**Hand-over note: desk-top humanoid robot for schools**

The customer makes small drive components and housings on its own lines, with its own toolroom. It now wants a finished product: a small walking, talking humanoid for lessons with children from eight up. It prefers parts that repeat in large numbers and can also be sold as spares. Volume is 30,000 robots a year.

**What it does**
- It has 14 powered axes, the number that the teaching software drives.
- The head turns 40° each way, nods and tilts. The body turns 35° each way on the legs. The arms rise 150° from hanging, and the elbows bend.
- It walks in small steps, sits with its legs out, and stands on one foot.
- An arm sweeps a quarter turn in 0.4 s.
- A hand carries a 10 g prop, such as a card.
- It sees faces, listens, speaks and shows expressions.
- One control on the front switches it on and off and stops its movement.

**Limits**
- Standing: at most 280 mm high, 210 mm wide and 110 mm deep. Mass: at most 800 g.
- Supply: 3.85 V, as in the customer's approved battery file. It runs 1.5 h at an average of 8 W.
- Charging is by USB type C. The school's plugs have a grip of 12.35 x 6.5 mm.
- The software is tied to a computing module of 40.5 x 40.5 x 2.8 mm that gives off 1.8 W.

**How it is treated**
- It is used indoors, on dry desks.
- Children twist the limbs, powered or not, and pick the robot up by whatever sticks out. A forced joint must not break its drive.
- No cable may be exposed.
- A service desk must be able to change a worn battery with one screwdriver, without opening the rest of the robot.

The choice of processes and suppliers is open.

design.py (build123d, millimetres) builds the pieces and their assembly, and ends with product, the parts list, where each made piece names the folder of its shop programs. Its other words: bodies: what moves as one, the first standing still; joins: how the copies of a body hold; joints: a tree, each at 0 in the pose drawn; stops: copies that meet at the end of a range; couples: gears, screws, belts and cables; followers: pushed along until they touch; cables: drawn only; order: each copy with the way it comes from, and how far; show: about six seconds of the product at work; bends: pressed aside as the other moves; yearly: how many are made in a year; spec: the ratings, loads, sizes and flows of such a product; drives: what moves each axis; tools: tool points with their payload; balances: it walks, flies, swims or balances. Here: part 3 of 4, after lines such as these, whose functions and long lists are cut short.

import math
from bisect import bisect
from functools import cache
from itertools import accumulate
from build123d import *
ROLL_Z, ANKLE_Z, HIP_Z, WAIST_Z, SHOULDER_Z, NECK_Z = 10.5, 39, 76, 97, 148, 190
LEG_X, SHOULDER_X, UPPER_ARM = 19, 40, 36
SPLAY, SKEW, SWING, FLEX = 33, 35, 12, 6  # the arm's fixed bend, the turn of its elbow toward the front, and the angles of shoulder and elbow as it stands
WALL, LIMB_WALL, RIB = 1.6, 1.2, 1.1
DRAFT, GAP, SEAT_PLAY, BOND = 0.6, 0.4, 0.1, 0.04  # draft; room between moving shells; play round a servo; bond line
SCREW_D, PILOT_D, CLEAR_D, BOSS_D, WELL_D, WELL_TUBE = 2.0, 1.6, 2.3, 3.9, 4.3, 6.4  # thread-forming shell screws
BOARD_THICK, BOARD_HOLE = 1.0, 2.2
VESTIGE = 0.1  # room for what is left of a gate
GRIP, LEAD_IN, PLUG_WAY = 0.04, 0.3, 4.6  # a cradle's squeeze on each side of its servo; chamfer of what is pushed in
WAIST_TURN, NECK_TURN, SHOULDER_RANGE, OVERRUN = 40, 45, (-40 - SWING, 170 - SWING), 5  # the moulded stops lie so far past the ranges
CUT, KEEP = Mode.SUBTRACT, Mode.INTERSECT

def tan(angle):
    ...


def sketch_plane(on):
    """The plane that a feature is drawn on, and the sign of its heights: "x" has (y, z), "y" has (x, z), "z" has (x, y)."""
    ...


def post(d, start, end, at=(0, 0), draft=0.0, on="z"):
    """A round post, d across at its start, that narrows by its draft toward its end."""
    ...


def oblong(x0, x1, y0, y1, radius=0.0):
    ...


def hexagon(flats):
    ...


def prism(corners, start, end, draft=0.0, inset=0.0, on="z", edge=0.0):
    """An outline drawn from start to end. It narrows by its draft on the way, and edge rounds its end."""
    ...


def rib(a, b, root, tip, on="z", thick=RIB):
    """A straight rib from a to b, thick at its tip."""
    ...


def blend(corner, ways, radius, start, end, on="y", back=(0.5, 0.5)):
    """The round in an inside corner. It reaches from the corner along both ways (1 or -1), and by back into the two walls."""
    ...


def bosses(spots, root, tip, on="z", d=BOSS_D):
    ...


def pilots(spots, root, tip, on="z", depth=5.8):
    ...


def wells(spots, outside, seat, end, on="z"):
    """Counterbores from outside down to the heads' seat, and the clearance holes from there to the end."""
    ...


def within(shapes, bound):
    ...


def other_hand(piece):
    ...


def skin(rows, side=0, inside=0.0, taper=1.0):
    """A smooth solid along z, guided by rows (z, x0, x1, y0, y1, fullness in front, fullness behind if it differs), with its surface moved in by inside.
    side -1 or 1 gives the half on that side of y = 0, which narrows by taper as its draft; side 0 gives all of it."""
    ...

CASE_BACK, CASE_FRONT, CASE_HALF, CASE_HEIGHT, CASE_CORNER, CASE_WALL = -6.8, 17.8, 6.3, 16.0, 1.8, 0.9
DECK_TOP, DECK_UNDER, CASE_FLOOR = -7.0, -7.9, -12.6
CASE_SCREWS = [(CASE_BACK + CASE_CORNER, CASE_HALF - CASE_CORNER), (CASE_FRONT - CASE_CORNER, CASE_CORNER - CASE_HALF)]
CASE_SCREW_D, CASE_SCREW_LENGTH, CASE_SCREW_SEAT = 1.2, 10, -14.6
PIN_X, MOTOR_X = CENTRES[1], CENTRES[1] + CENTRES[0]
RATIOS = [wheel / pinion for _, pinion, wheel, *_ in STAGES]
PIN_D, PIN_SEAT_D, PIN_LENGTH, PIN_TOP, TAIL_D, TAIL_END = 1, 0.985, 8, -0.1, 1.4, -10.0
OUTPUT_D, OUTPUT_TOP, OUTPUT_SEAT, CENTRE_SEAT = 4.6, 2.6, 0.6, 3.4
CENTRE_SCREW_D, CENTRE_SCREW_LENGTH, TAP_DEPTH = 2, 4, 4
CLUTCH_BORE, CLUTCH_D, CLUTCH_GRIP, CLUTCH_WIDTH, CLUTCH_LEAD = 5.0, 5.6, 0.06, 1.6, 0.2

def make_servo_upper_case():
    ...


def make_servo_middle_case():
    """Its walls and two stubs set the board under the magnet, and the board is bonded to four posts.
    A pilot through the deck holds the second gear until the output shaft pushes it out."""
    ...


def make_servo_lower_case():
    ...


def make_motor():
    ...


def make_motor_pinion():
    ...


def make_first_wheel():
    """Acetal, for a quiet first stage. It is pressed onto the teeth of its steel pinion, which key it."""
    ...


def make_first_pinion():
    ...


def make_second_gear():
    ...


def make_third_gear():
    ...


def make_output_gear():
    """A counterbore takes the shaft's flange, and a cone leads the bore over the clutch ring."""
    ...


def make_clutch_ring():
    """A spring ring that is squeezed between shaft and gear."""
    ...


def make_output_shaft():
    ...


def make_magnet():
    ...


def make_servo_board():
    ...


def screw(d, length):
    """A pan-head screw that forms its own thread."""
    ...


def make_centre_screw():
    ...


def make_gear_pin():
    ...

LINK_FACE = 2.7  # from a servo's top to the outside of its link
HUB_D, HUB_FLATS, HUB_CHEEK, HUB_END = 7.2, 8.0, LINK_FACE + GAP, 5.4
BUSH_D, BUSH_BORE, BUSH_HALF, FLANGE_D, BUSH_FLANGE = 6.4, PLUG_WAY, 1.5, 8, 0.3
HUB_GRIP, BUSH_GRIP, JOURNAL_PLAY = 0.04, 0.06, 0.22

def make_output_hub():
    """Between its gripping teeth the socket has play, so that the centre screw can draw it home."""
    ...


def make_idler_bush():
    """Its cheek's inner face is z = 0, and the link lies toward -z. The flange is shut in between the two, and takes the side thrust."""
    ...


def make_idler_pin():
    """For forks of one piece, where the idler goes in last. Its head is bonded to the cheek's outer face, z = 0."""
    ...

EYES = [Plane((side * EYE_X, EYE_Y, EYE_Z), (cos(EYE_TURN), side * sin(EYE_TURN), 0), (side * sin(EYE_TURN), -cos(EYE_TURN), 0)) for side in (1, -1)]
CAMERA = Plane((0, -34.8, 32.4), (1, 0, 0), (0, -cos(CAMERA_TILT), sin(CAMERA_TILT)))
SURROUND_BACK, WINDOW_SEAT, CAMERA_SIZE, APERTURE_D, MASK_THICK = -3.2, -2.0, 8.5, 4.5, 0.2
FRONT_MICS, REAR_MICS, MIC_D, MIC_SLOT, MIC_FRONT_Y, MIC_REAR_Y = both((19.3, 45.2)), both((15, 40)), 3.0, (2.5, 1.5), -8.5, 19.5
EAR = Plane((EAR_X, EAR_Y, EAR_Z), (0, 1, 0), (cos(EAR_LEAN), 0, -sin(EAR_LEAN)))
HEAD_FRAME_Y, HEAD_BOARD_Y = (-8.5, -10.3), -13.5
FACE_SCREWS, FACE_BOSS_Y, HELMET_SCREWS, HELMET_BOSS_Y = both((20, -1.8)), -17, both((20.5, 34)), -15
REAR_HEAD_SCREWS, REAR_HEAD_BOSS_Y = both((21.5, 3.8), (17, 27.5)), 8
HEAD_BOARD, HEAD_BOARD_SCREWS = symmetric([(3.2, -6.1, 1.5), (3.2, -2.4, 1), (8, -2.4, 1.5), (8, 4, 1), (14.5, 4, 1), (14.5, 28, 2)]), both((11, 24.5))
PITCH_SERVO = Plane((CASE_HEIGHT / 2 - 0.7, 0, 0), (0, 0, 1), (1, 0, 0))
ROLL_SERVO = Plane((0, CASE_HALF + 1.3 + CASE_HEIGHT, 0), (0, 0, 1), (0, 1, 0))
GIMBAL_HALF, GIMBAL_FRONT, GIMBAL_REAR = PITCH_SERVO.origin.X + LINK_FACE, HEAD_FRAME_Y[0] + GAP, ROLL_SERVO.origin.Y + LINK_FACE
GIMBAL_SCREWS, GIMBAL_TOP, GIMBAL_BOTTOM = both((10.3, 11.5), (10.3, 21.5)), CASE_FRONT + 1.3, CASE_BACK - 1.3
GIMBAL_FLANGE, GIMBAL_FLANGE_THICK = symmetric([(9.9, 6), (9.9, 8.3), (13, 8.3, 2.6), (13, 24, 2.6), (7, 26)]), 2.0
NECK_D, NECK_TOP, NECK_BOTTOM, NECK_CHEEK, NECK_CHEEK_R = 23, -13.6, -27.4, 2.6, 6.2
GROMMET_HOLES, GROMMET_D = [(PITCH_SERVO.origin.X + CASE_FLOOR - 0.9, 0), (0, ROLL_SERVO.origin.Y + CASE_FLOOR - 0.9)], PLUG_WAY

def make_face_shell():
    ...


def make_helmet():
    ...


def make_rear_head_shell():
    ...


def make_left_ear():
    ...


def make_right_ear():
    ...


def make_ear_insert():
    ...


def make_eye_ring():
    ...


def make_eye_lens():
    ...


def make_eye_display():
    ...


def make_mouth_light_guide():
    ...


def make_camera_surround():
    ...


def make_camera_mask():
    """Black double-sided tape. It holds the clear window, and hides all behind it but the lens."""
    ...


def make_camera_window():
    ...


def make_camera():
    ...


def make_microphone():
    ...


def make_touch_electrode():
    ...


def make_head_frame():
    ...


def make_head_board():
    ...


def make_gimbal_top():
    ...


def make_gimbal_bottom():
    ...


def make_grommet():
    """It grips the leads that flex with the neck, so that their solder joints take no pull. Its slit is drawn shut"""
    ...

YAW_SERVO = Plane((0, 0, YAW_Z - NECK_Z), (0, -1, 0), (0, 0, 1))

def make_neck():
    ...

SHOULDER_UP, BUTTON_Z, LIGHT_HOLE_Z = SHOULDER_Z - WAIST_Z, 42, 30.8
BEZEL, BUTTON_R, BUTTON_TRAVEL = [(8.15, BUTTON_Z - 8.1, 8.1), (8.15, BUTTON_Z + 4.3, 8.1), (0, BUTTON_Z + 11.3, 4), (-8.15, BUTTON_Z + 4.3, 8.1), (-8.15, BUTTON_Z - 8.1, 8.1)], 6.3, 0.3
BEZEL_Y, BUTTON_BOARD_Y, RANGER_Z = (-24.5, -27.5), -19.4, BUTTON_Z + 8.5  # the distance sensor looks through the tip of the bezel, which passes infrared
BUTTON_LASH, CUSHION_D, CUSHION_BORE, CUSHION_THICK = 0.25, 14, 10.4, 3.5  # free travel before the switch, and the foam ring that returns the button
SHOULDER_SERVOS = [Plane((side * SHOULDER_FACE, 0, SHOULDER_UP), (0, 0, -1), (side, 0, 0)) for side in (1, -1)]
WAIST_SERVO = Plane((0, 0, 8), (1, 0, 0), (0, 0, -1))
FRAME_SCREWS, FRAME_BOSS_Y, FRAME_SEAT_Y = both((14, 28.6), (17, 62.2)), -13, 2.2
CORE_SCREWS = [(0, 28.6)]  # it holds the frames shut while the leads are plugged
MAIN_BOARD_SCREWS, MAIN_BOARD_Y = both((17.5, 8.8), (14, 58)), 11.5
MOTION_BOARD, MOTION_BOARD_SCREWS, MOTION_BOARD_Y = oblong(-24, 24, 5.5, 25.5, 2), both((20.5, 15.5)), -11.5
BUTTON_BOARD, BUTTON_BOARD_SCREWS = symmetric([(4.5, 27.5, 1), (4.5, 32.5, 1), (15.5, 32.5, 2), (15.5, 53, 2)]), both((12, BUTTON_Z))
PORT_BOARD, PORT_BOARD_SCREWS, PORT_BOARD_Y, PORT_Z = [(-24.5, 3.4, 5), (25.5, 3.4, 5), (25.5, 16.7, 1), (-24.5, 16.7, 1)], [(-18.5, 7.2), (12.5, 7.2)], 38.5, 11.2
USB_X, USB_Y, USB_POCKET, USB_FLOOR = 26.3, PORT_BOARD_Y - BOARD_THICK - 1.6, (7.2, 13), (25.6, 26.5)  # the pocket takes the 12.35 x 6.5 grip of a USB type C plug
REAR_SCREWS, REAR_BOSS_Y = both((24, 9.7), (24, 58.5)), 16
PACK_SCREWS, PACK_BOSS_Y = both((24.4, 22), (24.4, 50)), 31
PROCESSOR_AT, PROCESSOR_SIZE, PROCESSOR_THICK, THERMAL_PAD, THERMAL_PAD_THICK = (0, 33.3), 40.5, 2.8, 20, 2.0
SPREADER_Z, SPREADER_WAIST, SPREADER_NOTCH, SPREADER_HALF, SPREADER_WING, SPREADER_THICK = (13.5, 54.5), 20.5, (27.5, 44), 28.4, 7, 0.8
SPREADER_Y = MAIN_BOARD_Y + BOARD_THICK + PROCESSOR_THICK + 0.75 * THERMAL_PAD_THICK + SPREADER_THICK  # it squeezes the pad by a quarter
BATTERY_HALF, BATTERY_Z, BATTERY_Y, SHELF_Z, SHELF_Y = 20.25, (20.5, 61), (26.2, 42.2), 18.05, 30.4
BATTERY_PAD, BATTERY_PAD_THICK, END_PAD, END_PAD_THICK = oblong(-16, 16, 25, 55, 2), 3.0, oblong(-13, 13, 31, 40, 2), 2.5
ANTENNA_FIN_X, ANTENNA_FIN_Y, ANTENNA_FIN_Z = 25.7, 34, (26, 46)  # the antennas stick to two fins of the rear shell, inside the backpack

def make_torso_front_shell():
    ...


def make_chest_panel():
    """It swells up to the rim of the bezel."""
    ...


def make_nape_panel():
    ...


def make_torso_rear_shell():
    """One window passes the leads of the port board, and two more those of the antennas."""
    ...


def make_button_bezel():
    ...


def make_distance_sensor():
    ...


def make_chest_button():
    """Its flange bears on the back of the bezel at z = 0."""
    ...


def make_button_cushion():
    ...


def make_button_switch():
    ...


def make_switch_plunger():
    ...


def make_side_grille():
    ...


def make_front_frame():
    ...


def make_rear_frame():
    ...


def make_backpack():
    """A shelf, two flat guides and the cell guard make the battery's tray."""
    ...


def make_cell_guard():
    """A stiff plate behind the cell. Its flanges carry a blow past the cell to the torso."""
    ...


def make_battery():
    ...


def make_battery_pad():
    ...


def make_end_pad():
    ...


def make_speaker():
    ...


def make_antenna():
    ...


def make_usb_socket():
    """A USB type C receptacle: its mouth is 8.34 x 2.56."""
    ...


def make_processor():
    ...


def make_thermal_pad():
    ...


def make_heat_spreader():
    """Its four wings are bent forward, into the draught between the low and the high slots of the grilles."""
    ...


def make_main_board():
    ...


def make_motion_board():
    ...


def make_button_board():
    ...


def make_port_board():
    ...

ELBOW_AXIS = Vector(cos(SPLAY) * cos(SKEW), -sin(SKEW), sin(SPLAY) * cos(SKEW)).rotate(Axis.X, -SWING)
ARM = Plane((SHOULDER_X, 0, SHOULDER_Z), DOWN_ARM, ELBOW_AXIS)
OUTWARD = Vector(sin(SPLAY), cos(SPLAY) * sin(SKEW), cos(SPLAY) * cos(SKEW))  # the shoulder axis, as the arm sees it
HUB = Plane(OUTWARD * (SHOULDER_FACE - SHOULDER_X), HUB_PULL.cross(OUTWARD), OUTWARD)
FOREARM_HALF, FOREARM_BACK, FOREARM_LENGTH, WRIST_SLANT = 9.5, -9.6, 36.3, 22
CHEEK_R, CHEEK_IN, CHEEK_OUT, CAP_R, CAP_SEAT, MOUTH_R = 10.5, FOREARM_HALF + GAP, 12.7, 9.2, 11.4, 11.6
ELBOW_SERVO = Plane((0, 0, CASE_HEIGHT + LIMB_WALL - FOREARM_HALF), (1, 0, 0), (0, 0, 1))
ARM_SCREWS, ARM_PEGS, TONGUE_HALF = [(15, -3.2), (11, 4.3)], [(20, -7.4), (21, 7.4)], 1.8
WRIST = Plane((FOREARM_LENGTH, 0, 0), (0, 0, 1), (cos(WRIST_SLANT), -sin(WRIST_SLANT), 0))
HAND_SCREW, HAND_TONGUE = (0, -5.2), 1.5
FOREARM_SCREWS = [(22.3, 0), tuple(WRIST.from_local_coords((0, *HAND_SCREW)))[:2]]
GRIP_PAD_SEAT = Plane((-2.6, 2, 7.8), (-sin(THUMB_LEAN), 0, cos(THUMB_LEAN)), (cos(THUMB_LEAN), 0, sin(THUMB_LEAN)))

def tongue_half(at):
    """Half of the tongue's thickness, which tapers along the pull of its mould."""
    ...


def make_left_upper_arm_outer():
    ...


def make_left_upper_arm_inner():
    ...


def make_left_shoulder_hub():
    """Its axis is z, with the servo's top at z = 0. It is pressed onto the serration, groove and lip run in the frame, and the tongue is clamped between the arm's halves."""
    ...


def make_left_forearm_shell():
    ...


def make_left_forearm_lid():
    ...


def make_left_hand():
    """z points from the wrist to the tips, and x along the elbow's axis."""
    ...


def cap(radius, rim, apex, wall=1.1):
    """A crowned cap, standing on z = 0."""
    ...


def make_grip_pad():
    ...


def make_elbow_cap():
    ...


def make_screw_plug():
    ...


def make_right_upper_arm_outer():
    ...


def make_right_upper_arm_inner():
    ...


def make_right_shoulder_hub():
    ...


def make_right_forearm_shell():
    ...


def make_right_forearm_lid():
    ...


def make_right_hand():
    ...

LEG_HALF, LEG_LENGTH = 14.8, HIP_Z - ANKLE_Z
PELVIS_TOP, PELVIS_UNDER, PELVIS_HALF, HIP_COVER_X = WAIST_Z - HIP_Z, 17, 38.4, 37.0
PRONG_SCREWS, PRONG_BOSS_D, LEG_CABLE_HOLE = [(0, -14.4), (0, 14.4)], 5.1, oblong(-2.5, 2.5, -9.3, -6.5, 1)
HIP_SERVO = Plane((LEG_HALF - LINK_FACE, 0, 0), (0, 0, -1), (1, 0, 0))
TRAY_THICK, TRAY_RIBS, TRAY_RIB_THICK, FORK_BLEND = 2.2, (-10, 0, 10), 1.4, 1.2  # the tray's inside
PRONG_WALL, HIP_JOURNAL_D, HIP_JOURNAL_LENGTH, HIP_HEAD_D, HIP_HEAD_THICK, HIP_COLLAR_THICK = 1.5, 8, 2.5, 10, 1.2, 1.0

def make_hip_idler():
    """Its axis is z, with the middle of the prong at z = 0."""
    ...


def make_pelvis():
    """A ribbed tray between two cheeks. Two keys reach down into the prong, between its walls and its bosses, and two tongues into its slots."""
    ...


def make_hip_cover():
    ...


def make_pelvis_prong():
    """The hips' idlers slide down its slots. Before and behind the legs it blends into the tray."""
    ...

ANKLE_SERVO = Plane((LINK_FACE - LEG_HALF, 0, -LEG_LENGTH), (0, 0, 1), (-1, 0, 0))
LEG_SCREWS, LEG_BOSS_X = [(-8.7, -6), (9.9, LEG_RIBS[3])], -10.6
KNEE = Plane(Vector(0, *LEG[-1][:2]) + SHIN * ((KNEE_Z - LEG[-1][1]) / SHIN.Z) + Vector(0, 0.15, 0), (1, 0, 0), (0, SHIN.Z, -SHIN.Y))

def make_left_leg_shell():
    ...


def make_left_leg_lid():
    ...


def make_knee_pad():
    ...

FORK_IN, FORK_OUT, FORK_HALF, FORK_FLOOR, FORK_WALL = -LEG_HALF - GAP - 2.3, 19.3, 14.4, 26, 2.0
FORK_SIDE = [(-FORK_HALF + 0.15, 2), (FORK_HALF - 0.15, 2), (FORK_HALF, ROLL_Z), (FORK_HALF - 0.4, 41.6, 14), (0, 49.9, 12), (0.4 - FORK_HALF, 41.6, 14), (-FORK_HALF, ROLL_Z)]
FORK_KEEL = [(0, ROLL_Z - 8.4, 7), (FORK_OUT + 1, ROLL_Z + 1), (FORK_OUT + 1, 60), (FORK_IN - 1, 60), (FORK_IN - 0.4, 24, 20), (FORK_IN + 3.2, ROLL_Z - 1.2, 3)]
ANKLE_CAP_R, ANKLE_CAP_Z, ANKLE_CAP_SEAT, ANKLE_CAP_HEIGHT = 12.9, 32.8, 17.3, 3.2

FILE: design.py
FOOT_SERVO = Plane((0, -FORK_HALF - GAP - LINK_FACE + 0.1, ROLL_Z), (1, 0, 0), (0, 1, 0))
SOLE_TOP, PAD_THICK = 2.2, 0.5
FOOT = ((SOLE_TOP, -17.5, 31.4, -44, 25, 4.6), (7, -17.4, 31, -43.6, 24.8, 4.6), (13, -16.6, 29.3, -41.2, 24.4, 4.4), (18.2, -14.4, 26.6, -36.5, 23.4, 4.4), (19.7, -11.5, 24, -28, 21.5, 4.2), (20, -5, 16, -20, 14, 3.5))
SOLE = ((PAD_THICK, -16.8, 30.7, -43.3, 24.3, 4.6), (1.3, -17.4, 31.3, -43.9, 24.9, 4.6), (SOLE_TOP, -17.5, 31.4, -44, 25, 4.6))
SOLE_PAD = oblong(-15, 29, -41, 23.6, 14)
FOOT_WELL = oblong(-30, 26.2, -FORK_HALF - GAP, FORK_HALF + GAP, 3)
FOOT_SCREWS, FOOT_BOSS_Z = [(-11.2, -27), (23.2, -27), (-7.5, 19.2), (15, 19.2)], 3.8
FOOT_WALL = 1.4


def fork_hollow(grow=0.0):
    return prism(oblong(FORK_IN + 4.2, ANKLE_CAP_SEAT - 1, FORK_WALL - FORK_HALF - 0.1, FORK_HALF - FORK_WALL + 0.1, 1), 0, FORK_FLOOR - 1.6 + grow, DRAFT, -grow)


def fork_holes():
    """Holes by the way that their slides leave: +x, -x, +y, -y."""
    hub = Plane(ANKLE_SERVO.origin + Vector(0, 0, HIP_Z), ANKLE_SERVO.x_dir, ANKLE_SERVO.z_dir)
    return [[post(2 * (ANKLE_CAP_R + VESTIGE), ANKLE_CAP_SEAT, 40, (0, ANKLE_CAP_Z), on="x"), post(BUSH_D, LEG_HALF, 40, (0, ANKLE_Z), on="x"), prism(oblong(-PLUG_WAY / 2, PLUG_WAY / 2, 21, 24.2), 14, 40, on="x")],
            [prism(hexagon(HUB_FLATS), HUB_CHEEK - 0.5, 30, on=hub)], [post(BUSH_D, FORK_HALF - 3, 40, (0, ROLL_Z), on="y")], [prism(hexagon(HUB_FLATS), FOOT_SERVO.origin.Y + HUB_END + BOND, -40, on="y").moved(Pos(0, 0, ROLL_Z))]]


@cache
def make_left_ankle_fork():
    with BuildPart() as fork:
        add([prism(FORK_SIDE, 0, end, on="x", edge=1.1) for end in (FORK_IN, FORK_OUT)])
        add(prism(FORK_KEEL, -20, 20, on="y"), mode=KEEP)
        add([prism(oblong(-LEG_HALF - GAP + 0.14, LEG_HALF + GAP - 0.14, -20, 20), FORK_FLOOR, 55, -DRAFT), fork_hollow()], mode=CUT)
        add([blend((side * (LEG_HALF + GAP - 0.12), FORK_FLOOR), (-side, 1), FORK_BLEND, 0.25 - FORK_HALF, FORK_HALF - 0.25) for side in (1, -1)])
        add([rib((x, 1 - FORK_HALF), (x, FORK_WALL + 1.6 - FORK_HALF), FORK_FLOOR - 1, ROLL_Z - 3) for x in (-3.3, 3.3)])  # the roll hub is pressed against them
        add([hole for holes in fork_holes() for hole in holes], mode=CUT)
    return fork.part


def make_ankle_cap():
    return cap(ANKLE_CAP_R, FORK_OUT - ANKLE_CAP_SEAT - 0.1, ANKLE_CAP_HEIGHT)


def foot_servo_room(start, end):
    back = FOOT_SERVO.origin.Y
    return prism(oblong(CASE_BACK, CASE_FRONT, back - CASE_HEIGHT, back), start, end, -DRAFT, -SEAT_PLAY / 2)


def saddle_slots(play=0.0):
    """Slots in the front and rear wall of the foot's well, open downward. The sole's saddles close them."""
    near, far = FORK_HALF + (GAP + 0.1 if play else 0), FORK_HALF + GAP + FOOT_WALL + 0.2
    return [prism(oblong(play - d / 2, d / 2 - play, side * near, side * far), ROLL_Z, SOLE_TOP, -DRAFT) for side, d in ((-1, HUB_D + JOURNAL_PLAY), (1, BUSH_D + JOURNAL_PLAY))]


def roll_bearings():
    return [post(HUB_D + JOURNAL_PLAY, -FORK_HALF, FOOT_SERVO.origin.Y, (0, ROLL_Z), on="y"), post(BUSH_D + JOURNAL_PLAY, FORK_HALF, FORK_HALF + 2.4, (0, ROLL_Z), on="y")]


@cache
def make_left_foot_shell():
    lining = skin(FOOT, 0, FOOT_WALL / 2)
    room = skin(((SOLE_TOP - 3, *FOOT[0][1:]), *FOOT), 0, FOOT_WALL).cut(prism(FOOT_WELL, SOLE_TOP - 4, 25, -DRAFT, 0.3 - FOOT_WALL))
    with BuildPart() as foot:
        add(skin(FOOT))
        add(room, mode=CUT)
        add(within([*bosses(FOOT_SCREWS, 25, FOOT_BOSS_Z), *(rib((x, -36), (x, -FORK_HALF - 1), 25, 9) for x in (-5.4, 13))], lining))
        add([prism(FOOT_WELL, SOLE_TOP - 1, 25, -DRAFT, 0.05), foot_servo_room(ROLL_Z + CASE_HALF - GRIP, 0), *saddle_slots(), *roll_bearings(), *pilots(FOOT_SCREWS, 25, FOOT_BOSS_Z)], mode=CUT)
    return foot.part


@cache
def make_left_sole():
    back = FOOT_SERVO.origin.Y
    with BuildPart() as sole:
        add(skin(SOLE))
        add([*bosses(FOOT_SCREWS, SOLE_TOP, FOOT_BOSS_Z, d=WELL_TUBE - 0.4), *saddle_slots(0.08)])
        add([rib((CASE_BACK - 1.2, y), (CASE_FRONT + 1.2, y), SOLE_TOP, 8) for y in (back - 3, back - 10)])
        add([foot_servo_room(ROLL_Z - CASE_HALF + GRIP + 3 * tan(DRAFT), 20), *roll_bearings(), *wells(FOOT_SCREWS, 0, FOOT_BOSS_Z - 1.4, FOOT_BOSS_Z)], mode=CUT)
    return sole.part


def make_sole_pad():
    with BuildPart() as pad:
        add(prism(SOLE_PAD, 0, PAD_THICK))
    return pad.part


def make_right_leg_shell():
    return other_hand(make_left_leg_shell())


def make_right_leg_lid():
    return other_hand(make_left_leg_lid())


def make_right_ankle_fork():
    return other_hand(make_left_ankle_fork())


def make_right_foot_shell():
    return other_hand(make_left_foot_shell())


def make_right_sole():
    return other_hand(make_left_sole())


# ---------------------------------------------------------------- where everything stands
def mirrored(place, flip=-1):
    """The place on the robot's right side. With flip -1 it takes a mirrored piece, with 1 the left side's own."""
    plane, image = Plane(place), lambda v: Vector(-v.X, v.Y, v.Z)
    return Plane(image(plane.origin), image(plane.x_dir) * flip, image(plane.z_dir)).location


def pair(place):
    return [place, mirrored(place, 1)]


def heads(place, spots, seat, toward, on="z"):
    """Places of screws whose heads bear at seat, and whose tips point toward 1 or -1 along that axis."""
    plane, sign = sketch_plane(on)
    return [place * Plane(plane.from_local_coords((*at, sign * seat)), plane.x_dir, plane.z_dir * -sign * toward).location for at in spots]


def facing_front(place, y):
    return place * Pos(0, y, 0) * Plane.XZ.location


AT_HEAD, AT_TORSO, AT_PELVIS, AT_LEG, AT_FOOT = Pos(0, 0, NECK_Z), Pos(0, 0, WAIST_Z), Pos(0, 0, HIP_Z), Pos(LEG_X, 0, HIP_Z), Pos(LEG_X, 0, 0)
AT_ARM = ARM.location
AT_ELBOW = AT_ARM * Pos(UPPER_ARM, 0, 0)
AT_FOREARM = AT_ELBOW * Rot(0, 0, -FLEX)
AT_MAIN_BOARD = AT_TORSO * Plane((0, MAIN_BOARD_Y, 0), (-1, 0, 0), (0, 1, 0)).location
AT_SWITCH = facing_front(AT_TORSO, BUTTON_BOARD_Y - BOARD_THICK) * Pos(0, BUTTON_Z, 0)
SIDES = ("left", "right")

# Each axis: the link that it sits on, the link that it moves, the link that holds its servo, the servo's place, the positive axis, the range from this pose.
# The controller keeps the ranges. Waist, neck yaw and shoulders have moulded stops just past them; at the others the links meet. The ends of the ranges
AXES = {
    "waist": ("pelvis", "torso", "torso", AT_TORSO * WAIST_SERVO.location, (0, 0, 1), (-WAIST_TURN, WAIST_TURN)),
    "neck yaw": ("torso", "neck", "torso", AT_HEAD * YAW_SERVO.location, (0, 0, 1), (-NECK_TURN, NECK_TURN)),
    "neck pitch": ("neck", "gimbal", "gimbal", AT_HEAD * PITCH_SERVO.location, (1, 0, 0), (-20, 20)),
    "neck roll": ("gimbal", "head", "gimbal", AT_HEAD * ROLL_SERVO.location, (0, 1, 0), (-15, 15)),
}
for side, hand, k in zip(SIDES, (1, -1), (0, 1)):
    AXES |= {
        f"{side} shoulder": ("torso", f"{side} upper arm", "torso", AT_TORSO * SHOULDER_SERVOS[k].location, (-1, 0, 0), SHOULDER_RANGE),
        f"{side} elbow": (f"{side} upper arm", f"{side} forearm", f"{side} forearm", pair(AT_FOREARM * ELBOW_SERVO.location)[k], (-ELBOW_AXIS.X, -hand * ELBOW_AXIS.Y, -hand * ELBOW_AXIS.Z), (-15 - FLEX, 95 - FLEX)),
        f"{side} hip": ("pelvis", f"{side} leg", f"{side} leg", pair(AT_LEG * HIP_SERVO.location)[k], (-1, 0, 0), (-30, 90)),
        f"{side} ankle pitch": (f"{side} leg", f"{side} ankle", f"{side} leg", pair(AT_LEG * ANKLE_SERVO.location)[k], (-1, 0, 0), (-80, 50)),
        f"{side} ankle roll": (f"{side} ankle", f"{side} foot", f"{side} foot", pair(AT_FOOT * FOOT_SERVO.location)[k], (0, hand, 0), (-25, 25)),
    }
SERVOS = {axis: row[3] for axis, row in AXES.items()}
AT_SHOULDER_HUB = AT_ARM * HUB.location
SHAFTS = SERVOS | dict(zip(("left shoulder", "right shoulder"), pair(AT_SHOULDER_HUB))) | dict(zip(("left elbow", "right elbow"), pair(AT_ELBOW * ELBOW_SERVO.location)))
HUBS = {axis: place for axis, place in SERVOS.items() if "neck pitch" in axis or "roll" in axis or "hip" in axis or "ankle" in axis}
CENTRE_SCREWS = {axis: place * Pos(0, 0, CENTRE_SEAT) for axis, place in SERVOS.items() if "shoulder" not in axis}
IDLER_PINS = {"neck pitch": AT_HEAD * Pos(-GIMBAL_HALF - GAP - NECK_CHEEK, 0, 0) * Rot(0, -90, 0),
              **dict(zip((f"{side} ankle pitch" for side in SIDES), pair(AT_FOOT * Pos(ANKLE_CAP_SEAT, 0, ANKLE_Z) * Rot(0, 90, 0))))}
BUSHES = {"neck roll": facing_front(AT_HEAD, HEAD_FRAME_Y[0])}
for axis, place in {"elbow": AT_FOREARM * Pos(0, 0, -CHEEK_IN) * Rot(180, 0, 0), "ankle roll": facing_front(AT_FOOT * Pos(0, 0, ROLL_Z), FORK_HALF)}.items():
    BUSHES |= dict(zip((f"{side} {axis}" for side in SIDES), pair(place)))
HIP_IDLERS = dict(zip((f"{side} hip" for side in SIDES), pair(AT_PELVIS * Rot(0, 90, 0))))

# Sets of shell screws, by their length: the link that they belong to, and their places.
SCREWS = {6: {
    "face": ("head", heads(AT_HEAD, FACE_SCREWS, FACE_BOSS_Y + 1.4, -1, "y") + heads(AT_HEAD, HELMET_SCREWS, HELMET_BOSS_Y + 1.4, -1, "y")),
    "head board": ("head", heads(AT_HEAD, HEAD_BOARD_SCREWS, HEAD_BOARD_Y - BOARD_THICK, 1, "y")),
    "rear head": ("head", heads(AT_HEAD, REAR_HEAD_SCREWS, REAR_HEAD_BOSS_Y + 1.4, -1, "y")),
    "gimbal": ("gimbal", heads(AT_HEAD, GIMBAL_SCREWS, -GIMBAL_FLANGE_THICK, 1)),
    "button board": ("torso", heads(AT_TORSO, BUTTON_BOARD_SCREWS, BUTTON_BOARD_Y, -1, "y")),
    "motion board": ("torso", heads(AT_TORSO, MOTION_BOARD_SCREWS, MOTION_BOARD_Y - BOARD_THICK, 1, "y")),
    "core": ("torso", heads(AT_TORSO, CORE_SCREWS, FRAME_SEAT_Y, -1, "y")),
    "main board": ("torso", heads(AT_TORSO, MAIN_BOARD_SCREWS, MAIN_BOARD_Y + BOARD_THICK, -1, "y")),
    "spreader": ("torso", heads(AT_TORSO, PACK_SCREWS, SPREADER_Y - SPREADER_THICK, 1, "y")),
    "rear shell": ("torso", heads(AT_TORSO, REAR_SCREWS, REAR_BOSS_Y + 1.4, -1, "y")),
    "port board": ("torso", heads(AT_TORSO, PORT_BOARD_SCREWS, PORT_BOARD_Y - BOARD_THICK, 1, "y")),
    "backpack": ("torso", heads(AT_TORSO, PACK_SCREWS, PACK_BOSS_Y + 1.4, -1, "y")),
    "prong": ("pelvis", heads(AT_PELVIS, PRONG_SCREWS, PELVIS_UNDER + 1.4, -1)),
}, 10: {}, 20: {"frame": ("torso", heads(AT_TORSO, FRAME_SCREWS, FRAME_SEAT_Y, -1, "y"))}}
for side, k in zip(SIDES, (0, 1)):
    for length, name, link, places in ((6, "leg", "leg", heads(AT_LEG, LEG_SCREWS, LEG_BOSS_X - 1.4, 1, "x")), (6, "foot", "foot", heads(AT_FOOT, FOOT_SCREWS, FOOT_BOSS_Z - 1.4, 1)),
                                       (6, "forearm", "forearm", heads(AT_FOREARM, FOREARM_SCREWS[:1], -6.7, 1)), (10, "hand", "forearm", heads(AT_FOREARM, FOREARM_SCREWS[1:], -HAND_TONGUE - 1.2, 1)),
                                       (10, "upper arm", "upper arm", [heads(AT_ARM, [at], -tongue_half(at) - 1.2, 1)[0] for at in ARM_SCREWS])):
        SCREWS[length][f"{side} {name}"] = (f"{side} {link}", [pair(place)[k] for place in places])
MICS = [*heads(AT_HEAD, FRONT_MICS, MIC_FRONT_Y - 1.5, -1, "y"), *heads(AT_HEAD, REAR_MICS, MIC_REAR_Y + 1.5, 1, "y")]
PLUGS = [place for spots, at, z in ((FOREARM_SCREWS, AT_FOREARM, 0.1 - FOREARM_HALF), (ARM_SCREWS, AT_ARM, -9.3)) for x, y in spots for place in pair(at * Pos(x, y, z))]
ELBOW_CAPS = [place for turn in (0, 180) for place in pair(AT_FOREARM * Rot(turn, 0, 0) * Pos(0, 0, CAP_SEAT + BOND))]
GRIP_PADS = pair(AT_FOREARM * WRIST.location * GRIP_PAD_SEAT.location)
ANTENNAS = pair(AT_TORSO * Pos(ANTENNA_FIN_X - RIB / 2 - 4.5 * tan(DRAFT) - BOND, ANTENNA_FIN_Y - 4.5, sum(ANTENNA_FIN_Z) / 2) * Rot(0, 0, -DRAFT) * Plane((0, 0, 0), (0, -1, 0), (-1, 0, 0)).location)


def copies(piece, places):
    return [piece.moved(place) for place in places]


def in_servos(piece, x=0.0, z=0.0, servos=SERVOS):
    return copies(piece, [place * Pos(x, 0, z) for place in servos.values()])


def shell_screws(length):
    return copies(screw(SCREW_D, length), [place for _, places in SCREWS[length].values() for place in places])


if __name__ == "__main__":
    assembly = Compound(children=[
        AT_PELVIS * make_pelvis(),  # Pelvis-1
        AT_PELVIS * make_pelvis_prong(),  # Pelvis prong-1
        *copies(make_hip_cover(), [AT_PELVIS, AT_PELVIS * Rot(0, 0, 180)]),  # Hip cover
        AT_LEG * make_left_leg_shell(),  # Left leg shell-1
        AT_LEG * make_left_leg_lid(),  # Left leg lid-1
        mirrored(AT_LEG) * make_right_leg_shell(),  # Right leg shell-1
        mirrored(AT_LEG) * make_right_leg_lid(),  # Right leg lid-1
        *copies(make_knee_pad(), pair(AT_LEG * KNEE.location)),  # Knee pad
        AT_FOOT * make_left_ankle_fork(),  # Left ankle fork-1
        mirrored(AT_FOOT) * make_right_ankle_fork(),  # Right ankle fork-1
        *copies(make_ankle_cap(), pair(AT_FOOT * Pos(ANKLE_CAP_SEAT + BOND, 0, ANKLE_CAP_Z) * Rot(0, 90, 0))),  # Ankle cap
        AT_FOOT * make_left_foot_shell(),  # Left foot shell-1
        AT_FOOT * make_left_sole(),  # Left sole-1
        mirrored(AT_FOOT) * make_right_foot_shell(),  # Right foot shell-1
        mirrored(AT_FOOT) * make_right_sole(),  # Right sole-1
        *copies(make_sole_pad(), [AT_FOOT, Pos(-LEG_X - SOLE_PAD[0][0] - SOLE_PAD[1][0], 0, 0)]),  # Sole pad
        AT_TORSO * make_torso_front_shell(),  # Torso front shell-1
        AT_TORSO * make_torso_rear_shell(),  # Torso rear shell-1
        AT_TORSO * make_chest_panel(),  # Chest panel-1
        AT_TORSO * make_nape_panel(),  # Nape panel-1
        AT_TORSO * make_button_bezel(),  # Button bezel-1
        AT_TORSO * make_distance_sensor(),  # Distance sensor-1
        facing_front(AT_TORSO, BEZEL_Y[0]) * Pos(0, BUTTON_Z, 0) * make_chest_button(),  # Chest button-1
        AT_SWITCH * make_button_cushion(),  # Button cushion-1
        AT_SWITCH * make_button_switch(),  # Button switch-1
        AT_SWITCH * make_switch_plunger(),  # Switch plunger-1
        *copies(make_side_grille(), [AT_TORSO, AT_TORSO * Rot(0, 0, 180)]),  # Side grille
        AT_TORSO * make_front_frame(),  # Front frame-1
        AT_TORSO * make_rear_frame(),  # Rear frame-1
        *copies(make_speaker(), [AT_TORSO, AT_TORSO * Rot(0, 0, 180)]),  # Speaker
        facing_front(AT_TORSO, BUTTON_BOARD_Y) * make_button_board(),  # Button board-1
        facing_front(AT_TORSO, MOTION_BOARD_Y) * make_motion_board(),  # Motion board-1
        AT_MAIN_BOARD * make_main_board(),  # Main board-1
        AT_MAIN_BOARD * Pos(*PROCESSOR_AT, BOARD_THICK) * make_processor(),  # Processor-1
        AT_MAIN_BOARD * Pos(*PROCESSOR_AT, BOARD_THICK + PROCESSOR_THICK) * make_thermal_pad(),  # Thermal pad-1
        facing_front(AT_TORSO, SPREADER_Y) * make_heat_spreader(),  # Heat spreader-1
        AT_TORSO * make_backpack(),  # Backpack-1
        AT_TORSO * make_cell_guard(),  # Cell guard-1
        AT_TORSO * make_battery(),  # Battery-1
        *copies(make_battery_pad(), [facing_front(AT_TORSO, y) for y in (BATTERY_Y[0], BATTERY_Y[1] + BATTERY_PAD_THICK)]),  # Battery pad
        *copies(make_end_pad(), [AT_TORSO * Pos(0, 0, z) for z in (BATTERY_Z[0] - END_PAD_THICK, BATTERY_Z[1])]),  # End pad

        facing_front(AT_TORSO, PORT_BOARD_Y) * make_port_board(),  # Port board-1
        facing_front(AT_TORSO, PORT_BOARD_Y - BOARD_THICK) * Pos(USB_X, PORT_Z, 0) * make_usb_socket(),  # USB socket-1
        *copies(make_antenna(), ANTENNAS),  # Antenna
        AT_SHOULDER_HUB * make_left_shoulder_hub(),  # Left shoulder hub-1
        AT_ARM * make_left_upper_arm_outer(),  # Left upper arm outer-1
        AT_ARM * make_left_upper_arm_inner(),  # Left upper arm inner-1
        AT_FOREARM * make_left_forearm_shell(),  # Left forearm shell-1
        AT_FOREARM * make_left_forearm_lid(),  # Left forearm lid-1
        AT_FOREARM * WRIST.location * make_left_hand(),  # Left hand-1
        mirrored(AT_SHOULDER_HUB) * make_right_shoulder_hub(),  # Right shoulder hub-1
        mirrored(AT_ARM) * make_right_upper_arm_outer(),  # Right upper arm outer-1
        mirrored(AT_ARM) * make_right_upper_arm_inner(),  # Right upper arm inner-1
        mirrored(AT_FOREARM) * make_right_forearm_shell(),  # Right forearm shell-1
        mirrored(AT_FOREARM) * make_right_forearm_lid(),  # Right forearm lid-1
        mirrored(AT_FOREARM * WRIST.location) * make_right_hand(),  # Right hand-1
        *copies(make_grip_pad(), GRIP_PADS),  # Grip pad
        *copies(make_elbow_cap(), ELBOW_CAPS),  # Elbow cap
        *copies(make_screw_plug(), PLUGS),  # Screw plug
        AT_HEAD * make_neck(),  # Neck-1
        AT_HEAD * make_gimbal_top(),  # Gimbal top-1
        AT_HEAD * make_gimbal_bottom(),  # Gimbal bottom-1
        *copies(make_grommet(), [AT_HEAD * Pos(*at, GIMBAL_BOTTOM) for at in GROMMET_HOLES]),  # Grommet
        AT_HEAD * make_head_frame(),  # Head frame-1
        facing_front(AT_HEAD, HEAD_BOARD_Y) * make_head_board(),  # Head board-1
        AT_HEAD * make_face_shell(),  # Face shell-1
        AT_HEAD * make_helmet(),  # Helmet-1
        AT_HEAD * make_rear_head_shell(),  # Rear head shell-1
        AT_HEAD * make_left_ear(),  # Left ear-1
        AT_HEAD * make_right_ear(),  # Right ear-1
        *copies(make_ear_insert(), pair(AT_HEAD * EAR.location)),  # Ear insert
        *copies(make_eye_ring(), [AT_HEAD * eye.location for eye in EYES]),  # Eye ring
        *copies(make_eye_lens(), [AT_HEAD * eye.location for eye in EYES]),  # Eye lens
        *copies(make_eye_display(), [AT_HEAD * eye.location for eye in EYES]),  # Eye display
        AT_HEAD * make_mouth_light_guide(),  # Mouth light guide-1
        AT_HEAD * CAMERA.location * make_camera_surround(),  # Camera surround-1
        AT_HEAD * CAMERA.location * Pos(0, 0, WINDOW_SEAT) * make_camera_mask(),  # Camera mask-1
        AT_HEAD * CAMERA.location * make_camera_window(),  # Camera window-1
        AT_HEAD * CAMERA.location * make_camera(),  # Camera-1
        *copies(make_microphone(), MICS),  # Microphone
        AT_HEAD * make_touch_electrode(),  # Touch electrode-1
        *in_servos(make_servo_middle_case()),  # Servo middle case
        *in_servos(make_servo_upper_case()),  # Servo upper case
        *in_servos(make_servo_lower_case()),  # Servo lower case
        *in_servos(make_motor(), MOTOR_X),  # Motor
        *in_servos(make_motor_pinion(), MOTOR_X),  # Motor pinion
        *in_servos(make_gear_pin(), PIN_X, PIN_TOP - PIN_LENGTH),  # Gear pin
        *in_servos(make_first_wheel(), PIN_X),  # First wheel
        *in_servos(make_first_pinion(), PIN_X),  # First pinion
        *in_servos(make_second_gear()),  # Second gear
        *in_servos(make_third_gear(), PIN_X),  # Third gear
        *in_servos(make_output_gear()),  # Output gear
        *in_servos(make_clutch_ring()),  # Clutch ring
        *in_servos(make_output_shaft(), servos=SHAFTS),  # Output shaft
        *in_servos(make_magnet()),  # Encoder magnet
        *in_servos(make_servo_board(), 0, CASE_FLOOR),  # Servo board
        *copies(screw(CASE_SCREW_D, CASE_SCREW_LENGTH), [place for servo in SERVOS.values() for place in heads(servo, CASE_SCREWS, CASE_SCREW_SEAT, 1)]),  # Servo screw
        *copies(make_output_hub(), HUBS.values()),  # Output hub
        *copies(make_idler_bush(), BUSHES.values()),  # Idler bush
        *copies(make_idler_pin(), IDLER_PINS.values()),  # Idler pin
        *copies(make_hip_idler(), HIP_IDLERS.values()),  # Hip idler
        *copies(make_centre_screw(), CENTRE_SCREWS.values()),  # Centre screw
        *shell_screws(6),  # Short screw
        *shell_screws(10),  # Arm screw
        *shell_screws(20),  # Frame screw
    ])


# ---------------------------------------------------------------- the product
WHITE, GREY, PALE, SILVER, DARK = "#f4f2ed plastic", "#a2a3a6 plastic", "#d0d0d2 plastic", "#c6c7c9 paint", "#38393b plastic"
GEAR_STEEL, MOTOR_NAME, SWITCH_NAME = "alloy steel 42CrMo4", "coreless DC motor 8 x 8, 3.7 V 0.9 A, 40000 rpm, with pinion", "tactile switch 5.2 x 5.2 x 2, 1.6 N, 12 V 50 mA"


def made(material, finish, *names):
    return {name: {"folder": name.lower().replace(" ", "_"), "material": material, "finish": finish} for name in names}


def handed(*names):
    return [f"{side.title()} {name}" for name in names for side in SIDES]


def numbered(piece, places, axis):
    return f"{piece}-{list(places).index(axis) + 1}"


def servo_part(piece, axis):
    return numbered(piece, SERVOS, axis)


def case_screws(axis):
    return [f"Servo screw-{2 * list(SERVOS).index(axis) + k}" for k in (1, 2)]


def screw_set(name):
    for length, piece in ((6, "Short screw"), (10, "Arm screw"), (20, "Frame screw")):
        sets = [key for key, (_, places) in SCREWS[length].items() for _ in places]
        if name in sets:
            return [f"{piece}-{k}" for k, key in enumerate(sets, 1) if key == name]


def way(place, x=0.0, y=0.0, z=0.0):
    plane = Plane(place)
    return [round(v, 4) for v in (plane.x_dir * x + plane.y_dir * y + plane.z_dir * z).normalized()]


def spot(place, x=0.0, y=0.0, z=0.0):
    return [round(v, 3) for v in Plane(place).from_local_coords((x, y, z))]


def put(names, source=None, travel=30):
    return {"put": [names] if isinstance(names, str) else names} | ({"from": list(source), "travel": travel} if source else {})


def group(name, *steps):
    return {"group": name, "steps": list(steps)}


pieces = {
    **made("PC-ABS", WHITE, "Pelvis", "Pelvis prong", "Hip cover", "Torso front shell", "Torso rear shell", "Side grille", "Face shell",
           *handed("leg shell", "leg lid", "ankle fork", "foot shell", "upper arm outer", "upper arm inner", "forearm shell", "forearm lid")),
    **made("PC-ABS", GREY, "Helmet", "Rear head shell", "Camera surround", "Neck"),
    **made("PC-ABS", PALE, "Chest panel", "Nape panel", "Backpack"),
    **made("ABS", "#bfc0c2 plastic", "Knee pad", "Eye ring", *handed("hand")),
    **made("ABS", "#87888a plastic", *handed("sole")),
    **made("ABS", SILVER, "Elbow cap", "Ankle cap", *handed("ear")),
    **made("ABS", DARK, "Ear insert"),
    **made("PC", "#505154 plastic", "Button bezel"),
    **made("PC", "#eceef2 plastic", "Chest button"),
    **made("PC", "#c4ccd6 plastic", "Mouth light guide"),
    **made("PC", "clear", "Eye lens"),
    **made("acrylic", "clear", "Camera window"),
    **made("PET", "#151515 plastic", "Camera mask"),
    **made("PA6-GF30", "#2b2b2d plastic", "Front frame", "Rear frame", "Head frame", "Gimbal top", "Gimbal bottom", "Servo lower case", "Cell guard"),
    **made("PA6-GF30", WHITE, *handed("shoulder hub")),
    **made("acetal (POM)", "white plastic", "First wheel", "Idler bush", "Hip idler"),
    **made(GEAR_STEEL, "steel", "First pinion", "Second gear", "Third gear", "Output gear", "Output shaft"),
    **made("zinc", "zinc", "Servo upper case", "Servo middle case", "Output hub"),
    **made("PA6", "white plastic", "Idler pin"),
    **made("aluminium 5052-H32", "black anodised aluminium", "Heat spreader"),
    **made("silicone", WHITE, "Screw plug"),
    **made("rubber", "#6c6d6f rubber", "Sole pad"),
    **made("foam", "black foam", "Battery pad", "End pad", "Button cushion", "Grip pad"),
    **made("FR4", "green plastic", "Servo board", "Main board", "Motion board", "Head board", "Button board", "Port board"),
    "Motor": {"bought": MOTOR_NAME, "material": "steel", "grams": 1.8},
    "Motor pinion": {"bought": MOTOR_NAME, "material": "brass"},
    "Gear pin": {"bought": f"hardened and ground dowel pin ISO 8734 {PIN_D} m6 x {PIN_LENGTH}", "material": "bearing steel 100Cr6"},
    "Clutch ring": {"bought": f"tolerance ring {CLUTCH_BORE:g} x {CLUTCH_D} x {CLUTCH_WIDTH}, slips at 0.45 N m", "material": "spring steel"},
    "Encoder magnet": {"bought": "ring magnet 4 x 1.4 x 1.5, diametral, for a magnetic angle encoder", "material": "steel", "finish": "nickel"},
    "Battery": {"bought": "lithium polymer battery 3.85 V 4.06 Ah, with protection and thermistor", "finish": "#b9bcc2 plastic", "grams": 72},
    "Speaker": {"bought": "box speaker 18 x 12.6 x 5, 8 ohm 1 W", "finish": "black plastic", "grams": 3},
    "Eye display": {"bought": "round colour LCD 240 x 240, 19 across, 3.3 V 0.1 W", "material": "glass", "finish": "#0d2f52 plastic", "grams": 1.4},
    "Camera": {"bought": "camera module 13 MP, 8.5 x 8.5, 3.3 V 0.3 W", "finish": "black plastic", "grams": 0.8},
    "Microphone": {"bought": "MEMS microphone in a boot 3 x 1.5", "finish": "black plastic"},
    "Touch electrode": {"bought": "adhesive copper foil electrode 18 x 12 with lead", "material": "copper"},
    "Antenna": {"bought": "adhesive flexible antenna 19 x 8 with lead", "finish": "black plastic"},
    "Processor": {"bought": "Android module Telit SE150A4 with memory, power manager, LTE, Wi-Fi and Bluetooth, 40.5 x 40.5 x 2.8, 1.8 W", "finish": "steel", "grams": 10},
    "Distance sensor": {"bought": "time-of-flight distance sensor 4.4 x 2.4 x 1 on a flexible lead, 3.3 V", "finish": "black plastic"},
    "Thermal pad": {"bought": f"soft thermal pad {THERMAL_PAD} x {THERMAL_PAD} x {THERMAL_PAD_THICK:g}, 3 W/m K", "material": "silicone", "finish": "#7fa3c8 rubber"},
    "USB socket": {"bought": "USB type C receptacle, 5 V 3 A", "material": "stainless steel 304"},
    "Grommet": {"bought": f"slit cable grommet for a {GROMMET_D} mm hole, bore 1.9", "material": "rubber", "finish": "black rubber"},
    "Button switch": {"bought": SWITCH_NAME, "finish": "steel"},
    "Switch plunger": {"bought": SWITCH_NAME, "finish": "black plastic"},
    "Servo screw": {"bought": f"TAPPING {CASE_SCREW_D}x{CASE_SCREW_LENGTH}"},
    "Centre screw": {"bought": f"ISO7045 M{CENTRE_SCREW_D}x{CENTRE_SCREW_LENGTH}"},  # locked by a nylon patch, which is not drawn
    "Short screw": {"bought": "TAPPING 2x6"},
    "Arm screw": {"bought": "TAPPING 2x10"},
    "Frame screw": {"bought": "TAPPING 2x20"},
}
pieces["Output shaft"]["threads"] = [{"male": False, "d": CENTRE_SCREW_D, "pitch": 0.4, "from": [0, 0, OUTPUT_TOP], "to": [0, 0, OUTPUT_TOP - TAP_DEPTH]}]

ones = lambda *names: [f"{name}-1" for name in names]
twos = lambda *names: [f"{name}-{k}" for name in names for k in (1, 2)]
bodies = {
    "pelvis": ones("Pelvis", "Pelvis prong") + twos("Hip cover", "Hip idler"),
    "torso": ones("Torso front shell", "Torso rear shell", "Chest panel", "Nape panel", "Button bezel", "Distance sensor", "Button switch", "Button cushion", "Front frame", "Rear frame", "Button board", "Motion board", "Main board", "Processor",
                  "Thermal pad", "Heat spreader", "Backpack", "Cell guard", "Battery", "Port board", "USB socket") + twos("Side grille", "Speaker", "Antenna", "Battery pad", "End pad"),
    "button": ones("Chest button"),
    "plunger": ones("Switch plunger"),
    "neck": ones("Neck"),
    "gimbal": ones("Gimbal top", "Gimbal bottom") + twos("Grommet"),
    "head": ones("Head frame", "Head board", "Face shell", "Helmet", "Rear head shell", "Left ear", "Right ear", "Mouth light guide", "Camera surround", "Camera mask", "Camera window", "Camera", "Touch electrode")
    + twos("Ear insert", "Eye ring", "Eye lens", "Eye display") + [f"Microphone-{k}" for k in range(1, 5)],
}
# On trim, caps, ears, pads, displays and the cell guard, "glue" is double-sided tape that peels off for service; the thermal pad clings by its own tack
joins = [[f"{a}-1", f"{b}-1", how] for a, b, how in (
    ("Chest panel", "Torso front shell", "glue"), ("Button bezel", "Chest panel", "glue"), ("Button switch", "Button board", "solder"), ("Processor", "Main board", "solder"), ("USB socket", "Port board", "solder"),
    ("Nape panel", "Torso rear shell", "glue"), ("Distance sensor", "Button bezel", "glue"), ("Thermal pad", "Processor", "glue"), ("Button cushion", "Button board", "glue"), ("Cell guard", "Backpack", "glue"),
    ("Mouth light guide", "Face shell", "glue"), ("Camera surround", "Helmet", "glue"), ("Camera mask", "Camera surround", "glue"), ("Camera window", "Camera mask", "glue"),
    ("Camera", "Camera surround", "glue"), ("Touch electrode", "Helmet", "glue"))]
joins += [[f"Microphone-{k}", "Helmet-1" if k < 3 else "Rear head shell-1", "glue"] for k in range(1, 5)]
joins += [[grommet, "Gimbal bottom-1", "press"] for grommet in twos("Grommet")] + [[pad, "Battery-1", "glue"] for pad in twos("Battery pad", "End pad")]
CHEEKS = {"neck pitch": ("Neck-1", "Neck-1"), "neck roll": ("Rear head shell-1", "Head frame-1")}  # the pieces that an axis's hub and idler are fixed in
SOCKETS = {"waist": "Pelvis-1", "neck yaw": "Neck-1"} | {axis: numbered("Output hub", HUBS, axis) for axis in HUBS}  # the pieces that are pressed onto the serrations
for side, k in zip(SIDES, (1, 2)):
    own = lambda *names: [f"{side.title()} {name}-1" for name in names]
    bodies |= {f"{side} upper arm": own("shoulder hub", "upper arm outer", "upper arm inner") + [f"Elbow cap-{k}", f"Elbow cap-{k + 2}"], f"{side} forearm": own("forearm shell", "forearm lid", "hand") + [f"Grip pad-{k}"],
               f"{side} leg": own("leg shell", "leg lid") + [f"Knee pad-{k}"], f"{side} ankle": own("ankle fork") + [f"Ankle cap-{k}"], f"{side} foot": own("foot shell", "sole") + [f"Sole pad-{k}"]}
    joins += [[a, b, "glue"] for a, b in (
        (f"Elbow cap-{k}", *own("upper arm outer")), (f"Elbow cap-{k + 2}", *own("upper arm inner")), (f"Knee pad-{k}", *own("leg shell")), (f"Ankle cap-{k}", *own("ankle fork")), (f"Sole pad-{k}", *own("sole")), (f"Grip pad-{k}", *own("hand")),
        (f"Hip cover-{k}", "Pelvis-1"), (*own("ear"), "Rear head shell-1"), (f"Ear insert-{k}", *own("ear")), (f"Eye ring-{k}", "Face shell-1"), (f"Eye lens-{k}", f"Eye ring-{k}"),
        (f"Eye display-{k}", "Face shell-1"), (f"Antenna-{k}", "Torso rear shell-1"))]
    SOCKETS |= dict(zip((f"{side} shoulder", f"{side} elbow"), own("shoulder hub", "upper arm outer")))
    for n, link, shell in ((0, "forearm", "forearm lid"), (2, "forearm", "forearm lid"), (4, "upper arm", "upper arm inner"), (6, "upper arm", "upper arm inner")):
        bodies[f"{side} {link}"].append(f"Screw plug-{k + n}")
        joins.append([f"Screw plug-{k + n}", *own(shell), "press"])
    CHEEKS |= {f"{side} elbow": (None, *own("upper arm inner")), f"{side} hip": ("Pelvis-1", None), f"{side} ankle pitch": own("ankle fork") * 2, f"{side} ankle roll": own("ankle fork") * 2}
for sets in SCREWS.values():
    for name, (link, _) in sets.items():
        bodies[link] += screw_set(name)

joints, couples, drives, servo_groups = [], [], [], []
# From the output back to the motor: each shaft, its place, and its pieces from the pinion to the wheel.
TRAIN = [("third gear", PIN_X, ["Third gear"]), ("second gear", 0, ["Second gear"]), ("first gear", PIN_X, ["First pinion", "First wheel"]), ("rotor", MOTOR_X, ["Motor pinion"])]
for axis, (parent, child, holder, place, direction, limits) in AXES.items():
    part, driven = lambda piece: servo_part(piece, axis), parent if holder == child else child
    bodies[holder] += [*map(part, ("Servo middle case", "Servo upper case", "Servo lower case", "Motor", "Gear pin", "Servo board")), *case_screws(axis)]
    bodies[driven] += [*map(part, ("Output gear", "Clutch ring", "Output shaft", "Encoder magnet"))]
    bodies[driven] += [numbered(piece, places, axis) for piece, places in (("Output hub", HUBS), ("Idler bush", BUSHES), ("Idler pin", IDLER_PINS), ("Centre screw", CENTRE_SCREWS)) if axis in places]
    joins += [[part(a), part(b), how] for a, b, how in (("Motor", "Servo middle case", "glue"), ("Gear pin", "Servo middle case", "press"), ("Servo board", "Servo middle case", "glue"),
                                                       ("First wheel", "First pinion", "press"), ("Encoder magnet", "Output shaft", "glue"))]
    joins += [[part("Clutch ring"), part(piece), "press"] for piece in ("Output shaft", "Output gear")]  # it grips by its spring, and slips when the joint is forced
    joins.append([part("Output shaft"), SOCKETS[axis], "press"])
    idler_join = ("Idler pin", IDLER_PINS, "glue") if axis in IDLER_PINS else ("Idler bush", BUSHES, "press")
    joins += [[numbered(piece, places, axis), cheek, how] for (piece, places, how), cheek in zip((("Output hub", HUBS, "press"), idler_join), CHEEKS.get(axis, ())) if cheek]
    joints.append({"name": axis, "type": "hinge", "on": parent, "moves": child, "at": spot(place), "axis": list(direction), "range": list(limits)})
    sense, before = round(Vector(direction).dot(Plane(place).z_dir)) * (-1 if holder == child else 1), (axis, part("Output gear"))
    for (name, x, gears), ratio in zip(TRAIN, reversed(RATIOS)):
        bodies[f"{axis} {name}"] = [*map(part, gears)]
        joints.append({"name": f"{axis} {name}", "type": "hinge", "on": holder, "moves": f"{axis} {name}", "at": spot(place, x, 0, -4), "axis": way(place, z=1)})
        couples.append({"follows": f"{axis} {name}", "drive": before[0], "ratio": -ratio * sense, "between": [part(gears[0]), before[1]]})
        sense, before = 1, (f"{axis} {name}", part(gears[-1]))
    # 0.77 mN m at stall and 40,000 rpm free, through 557 to 1 at 70 per cent
    drives.append({"joint": axis, "by": [part("Motor"), part("Motor pinion")], "rated": 0.14, "peak": 0.3, "speed": 400})
    above, below = way(place, z=1), way(place, z=-1)
    servo_groups += [
        group(f"{axis} output", put(part("Output shaft")), put(part("Clutch ring"), above, 8), put(part("Output gear"), above, 8)),
        group(f"{axis} first gear", put(part("First pinion")), put(part("First wheel"), below, 3)),
        group(f"{axis} servo", put(part("Servo middle case")), put([part("Motor"), part("Motor pinion")], below, 12), put(part("Gear pin"), above, 5),
              *(put(name, above, 12) for name in (f"@{axis} first gear", part("Second gear"), part("Third gear"))), put(f"@{axis} output", above, 14), put(part("Servo upper case"), above, 14),
              *(put(part(piece), below, 10) for piece in ("Encoder magnet", "Servo board", "Servo lower case")), put(case_screws(axis), below, 14))]
joints += [{"name": "button", "type": "slide", "on": "torso", "moves": "button", "at": spot(AT_SWITCH), "axis": [0, 1, 0], "range": [0, BUTTON_LASH + BUTTON_TRAVEL]},
           {"name": "switch", "type": "slide", "on": "torso", "moves": "plunger", "at": spot(AT_SWITCH), "axis": [0, 1, 0], "range": [0, BUTTON_TRAVEL]}]

FRONT, REAR, LEFT, RIGHT, ABOVE, BELOW = (0, -1, 0), (0, 1, 0), (1, 0, 0), (-1, 0, 0), (0, 0, 1), (0, 0, -1)


def fix_output(axis, travel=12):
    """The hub, where the axis has one, and the centre screw."""
    source = way(SERVOS[axis], z=1)
    return [put(numbered(piece, places, axis), source, travel) for piece, places in (("Output hub", HUBS), ("Centre screw", CENTRE_SCREWS)) if axis in places]


def idler(axis):
    """A bush goes into its cheek from the link's side, a pin from outside."""
    piece, places, hand = ("Idler pin", IDLER_PINS, 1) if axis in IDLER_PINS else ("Idler bush", BUSHES, -1)
    return put(numbered(piece, places, axis), way(places[axis], z=hand), 10)


limb_groups = []
for side, k, outside, inside in zip(SIDES, (1, 2), (LEFT, RIGHT), (RIGHT, LEFT)):
    own, elbow = lambda name: f"{side.title()} {name}-1", SERVOS[f"{side} elbow"]
    outer, inner, slant = way(elbow, z=1), way(elbow, z=-1), way(elbow, -OUTWARD.X, -OUTWARD.Y * outside[0], 0.45)
    limb_groups += [
        group(f"{side} foot", put(own("ankle fork")), idler(f"{side} ankle roll"), put(numbered("Output hub", HUBS, f"{side} ankle roll"), FRONT, 10), put(f"@{side} ankle roll servo", FRONT, 10),
              put(numbered("Centre screw", CENTRE_SCREWS, f"{side} ankle roll"), REAR, 40), put(own("foot shell"), ABOVE, 50), put(own("sole"), BELOW, 15), put(screw_set(f"{side} foot"), BELOW, 12), put(f"Sole pad-{k}", BELOW, 5)),
        group(f"{side} lid", put(own("leg lid")), put(f"Hip idler-{k}", outside, 14)),
        group(f"{side} leg", put(own("leg shell")), put(f"@{side} hip servo", inside), put(f"@{side} ankle pitch servo", inside), put(f"@{side} lid", inside, 15), put(screw_set(f"{side} leg"), inside, 12),
              put(f"Knee pad-{k}", FRONT, 8), put(f"@{side} foot", BELOW), *fix_output(f"{side} ankle pitch"), idler(f"{side} ankle pitch"), put(f"Ankle cap-{k}", outside, 4.5)),
        group(f"{side} forearm", put(own("forearm shell")), put(f"@{side} elbow servo", inner, 24), put(own("hand"), inner, 22), put(own("forearm lid"), inner, 12), put(screw_set(f"{side} forearm") + screw_set(f"{side} hand"), inner, 18),
              put(f"Grip pad-{k}", way(GRIP_PADS[k - 1], x=1), 15)),
        group(f"{side} arm", put(own("upper arm inner")), idler(f"{side} elbow"), put(own("shoulder hub"), slant, 35), put(f"@{side} forearm", outer, 25), put(own("upper arm outer"), outer, 20), put(screw_set(f"{side} upper arm"), inner, 20),
              *fix_output(f"{side} elbow"), put(f"Elbow cap-{k}", outer, 8), put([f"Elbow cap-{k + 2}", *(f"Screw plug-{k + n}" for n in (0, 2, 4, 6))], inner, 8),
              put(f"Side grille-{k}", inside, 15), put(f"@{side} shoulder servo", inside, 10))]
order = [
    *servo_groups, *limb_groups,
    group("legs", put("Pelvis prong-1"), *({"put": [f"@{side} leg"], "path": [[0, 0, PELVIS_UNDER + HIP_JOURNAL_D / 2 + LEAD_IN], [hand * 15, 0, 0]]} for side, hand in zip(SIDES, (1, -1)))),
    group("hips", put("Pelvis-1"), put("@waist servo", ABOVE, 10), put(numbered("Centre screw", CENTRE_SCREWS, "waist"), way(SERVOS["waist"], z=1), 20), put("@legs", BELOW, 35), put(screw_set("prong"), ABOVE, 15),
          *fix_output("left hip"), *fix_output("right hip"), put("Hip cover-1", LEFT, 8), put("Hip cover-2", RIGHT, 8)),
    group("gimbal", put("Gimbal bottom-1"), put(twos("Grommet"), BELOW, 5), put("@neck pitch servo", ABOVE, 15), put("@neck roll servo", ABOVE, 15), put("Gimbal top-1", ABOVE, 25), put(screw_set("gimbal"), BELOW, 15), *fix_output("neck roll")),
    group("neck", put("Neck-1"), put("@neck yaw servo", BELOW, 10), *fix_output("neck yaw", 45), put("@gimbal", ABOVE, 20), *fix_output("neck pitch"), idler("neck pitch")),
    group("camera", put("Camera surround-1"), *(put(piece, way(CAMERA.location, z=1), 8) for piece in ones("Camera mask", "Camera window")), put("Camera-1", way(CAMERA.location, z=-1), 8)),
    group("helmet", put("Helmet-1"), put("@camera", way(CAMERA.location, z=1), 14), put(twos("Microphone"), REAR, 14), put("Touch electrode-1", BELOW, 40)),
    group("head frame", put("Head frame-1"), idler("neck roll")),
    group("face", put("Face shell-1"), *(put(f"{piece}-{k}", way(eye.location, z=1), 8) for k, eye in enumerate(EYES, 1) for piece in ("Eye ring", "Eye lens")), put(twos("Eye display"), REAR, 35),
          put("Mouth light guide-1", FRONT, 22), put("@helmet", FRONT, 40)),
    group("back of head", put("Rear head shell-1"), put(["Microphone-3", "Microphone-4"], FRONT, 22)),
    group("button board", put("Button board-1"), put(ones("Button switch", "Switch plunger"), FRONT, 5), put("Button cushion-1", FRONT, 6)),
    group("chest", put("Torso front shell-1"), put("Chest panel-1", FRONT), put("Button bezel-1", REAR), put("Distance sensor-1", REAR), put("Chest button-1", REAR), put("@button board", REAR), put(screw_set("button board"), REAR)),
    group("main board", put("Main board-1"), put("Processor-1", REAR, 5), put("Thermal pad-1", REAR, 5)),
    group("back", put("Torso rear shell-1"), put("Nape panel-1", REAR), put("Heat spreader-1", FRONT, 25), put(screw_set("spreader"), FRONT, 25), put(twos("Antenna"), REAR, 12)),
    group("port board", put("Port board-1"), put("USB socket-1", FRONT, 5)),
    group("battery", put("Battery-1"), put("Battery pad-1", FRONT, 5), put("Battery pad-2", REAR, 5), put("End pad-1", BELOW, 5), put("End pad-2", ABOVE, 5)),
    group("backpack", put("Backpack-1"), {"put": ["@port board"], "path": [[-0.9, 0, 0], [0, -30, 0]]}, put(screw_set("port board"), FRONT), put("Cell guard-1", FRONT, 35), put("@battery", FRONT, 35)),
    # The core is built in the open, and all its leads are plugged into the motion board before the chest covers it.
    put("Front frame-1"), put("Motion board-1", FRONT, 15), put(screw_set("motion board"), FRONT, 12),
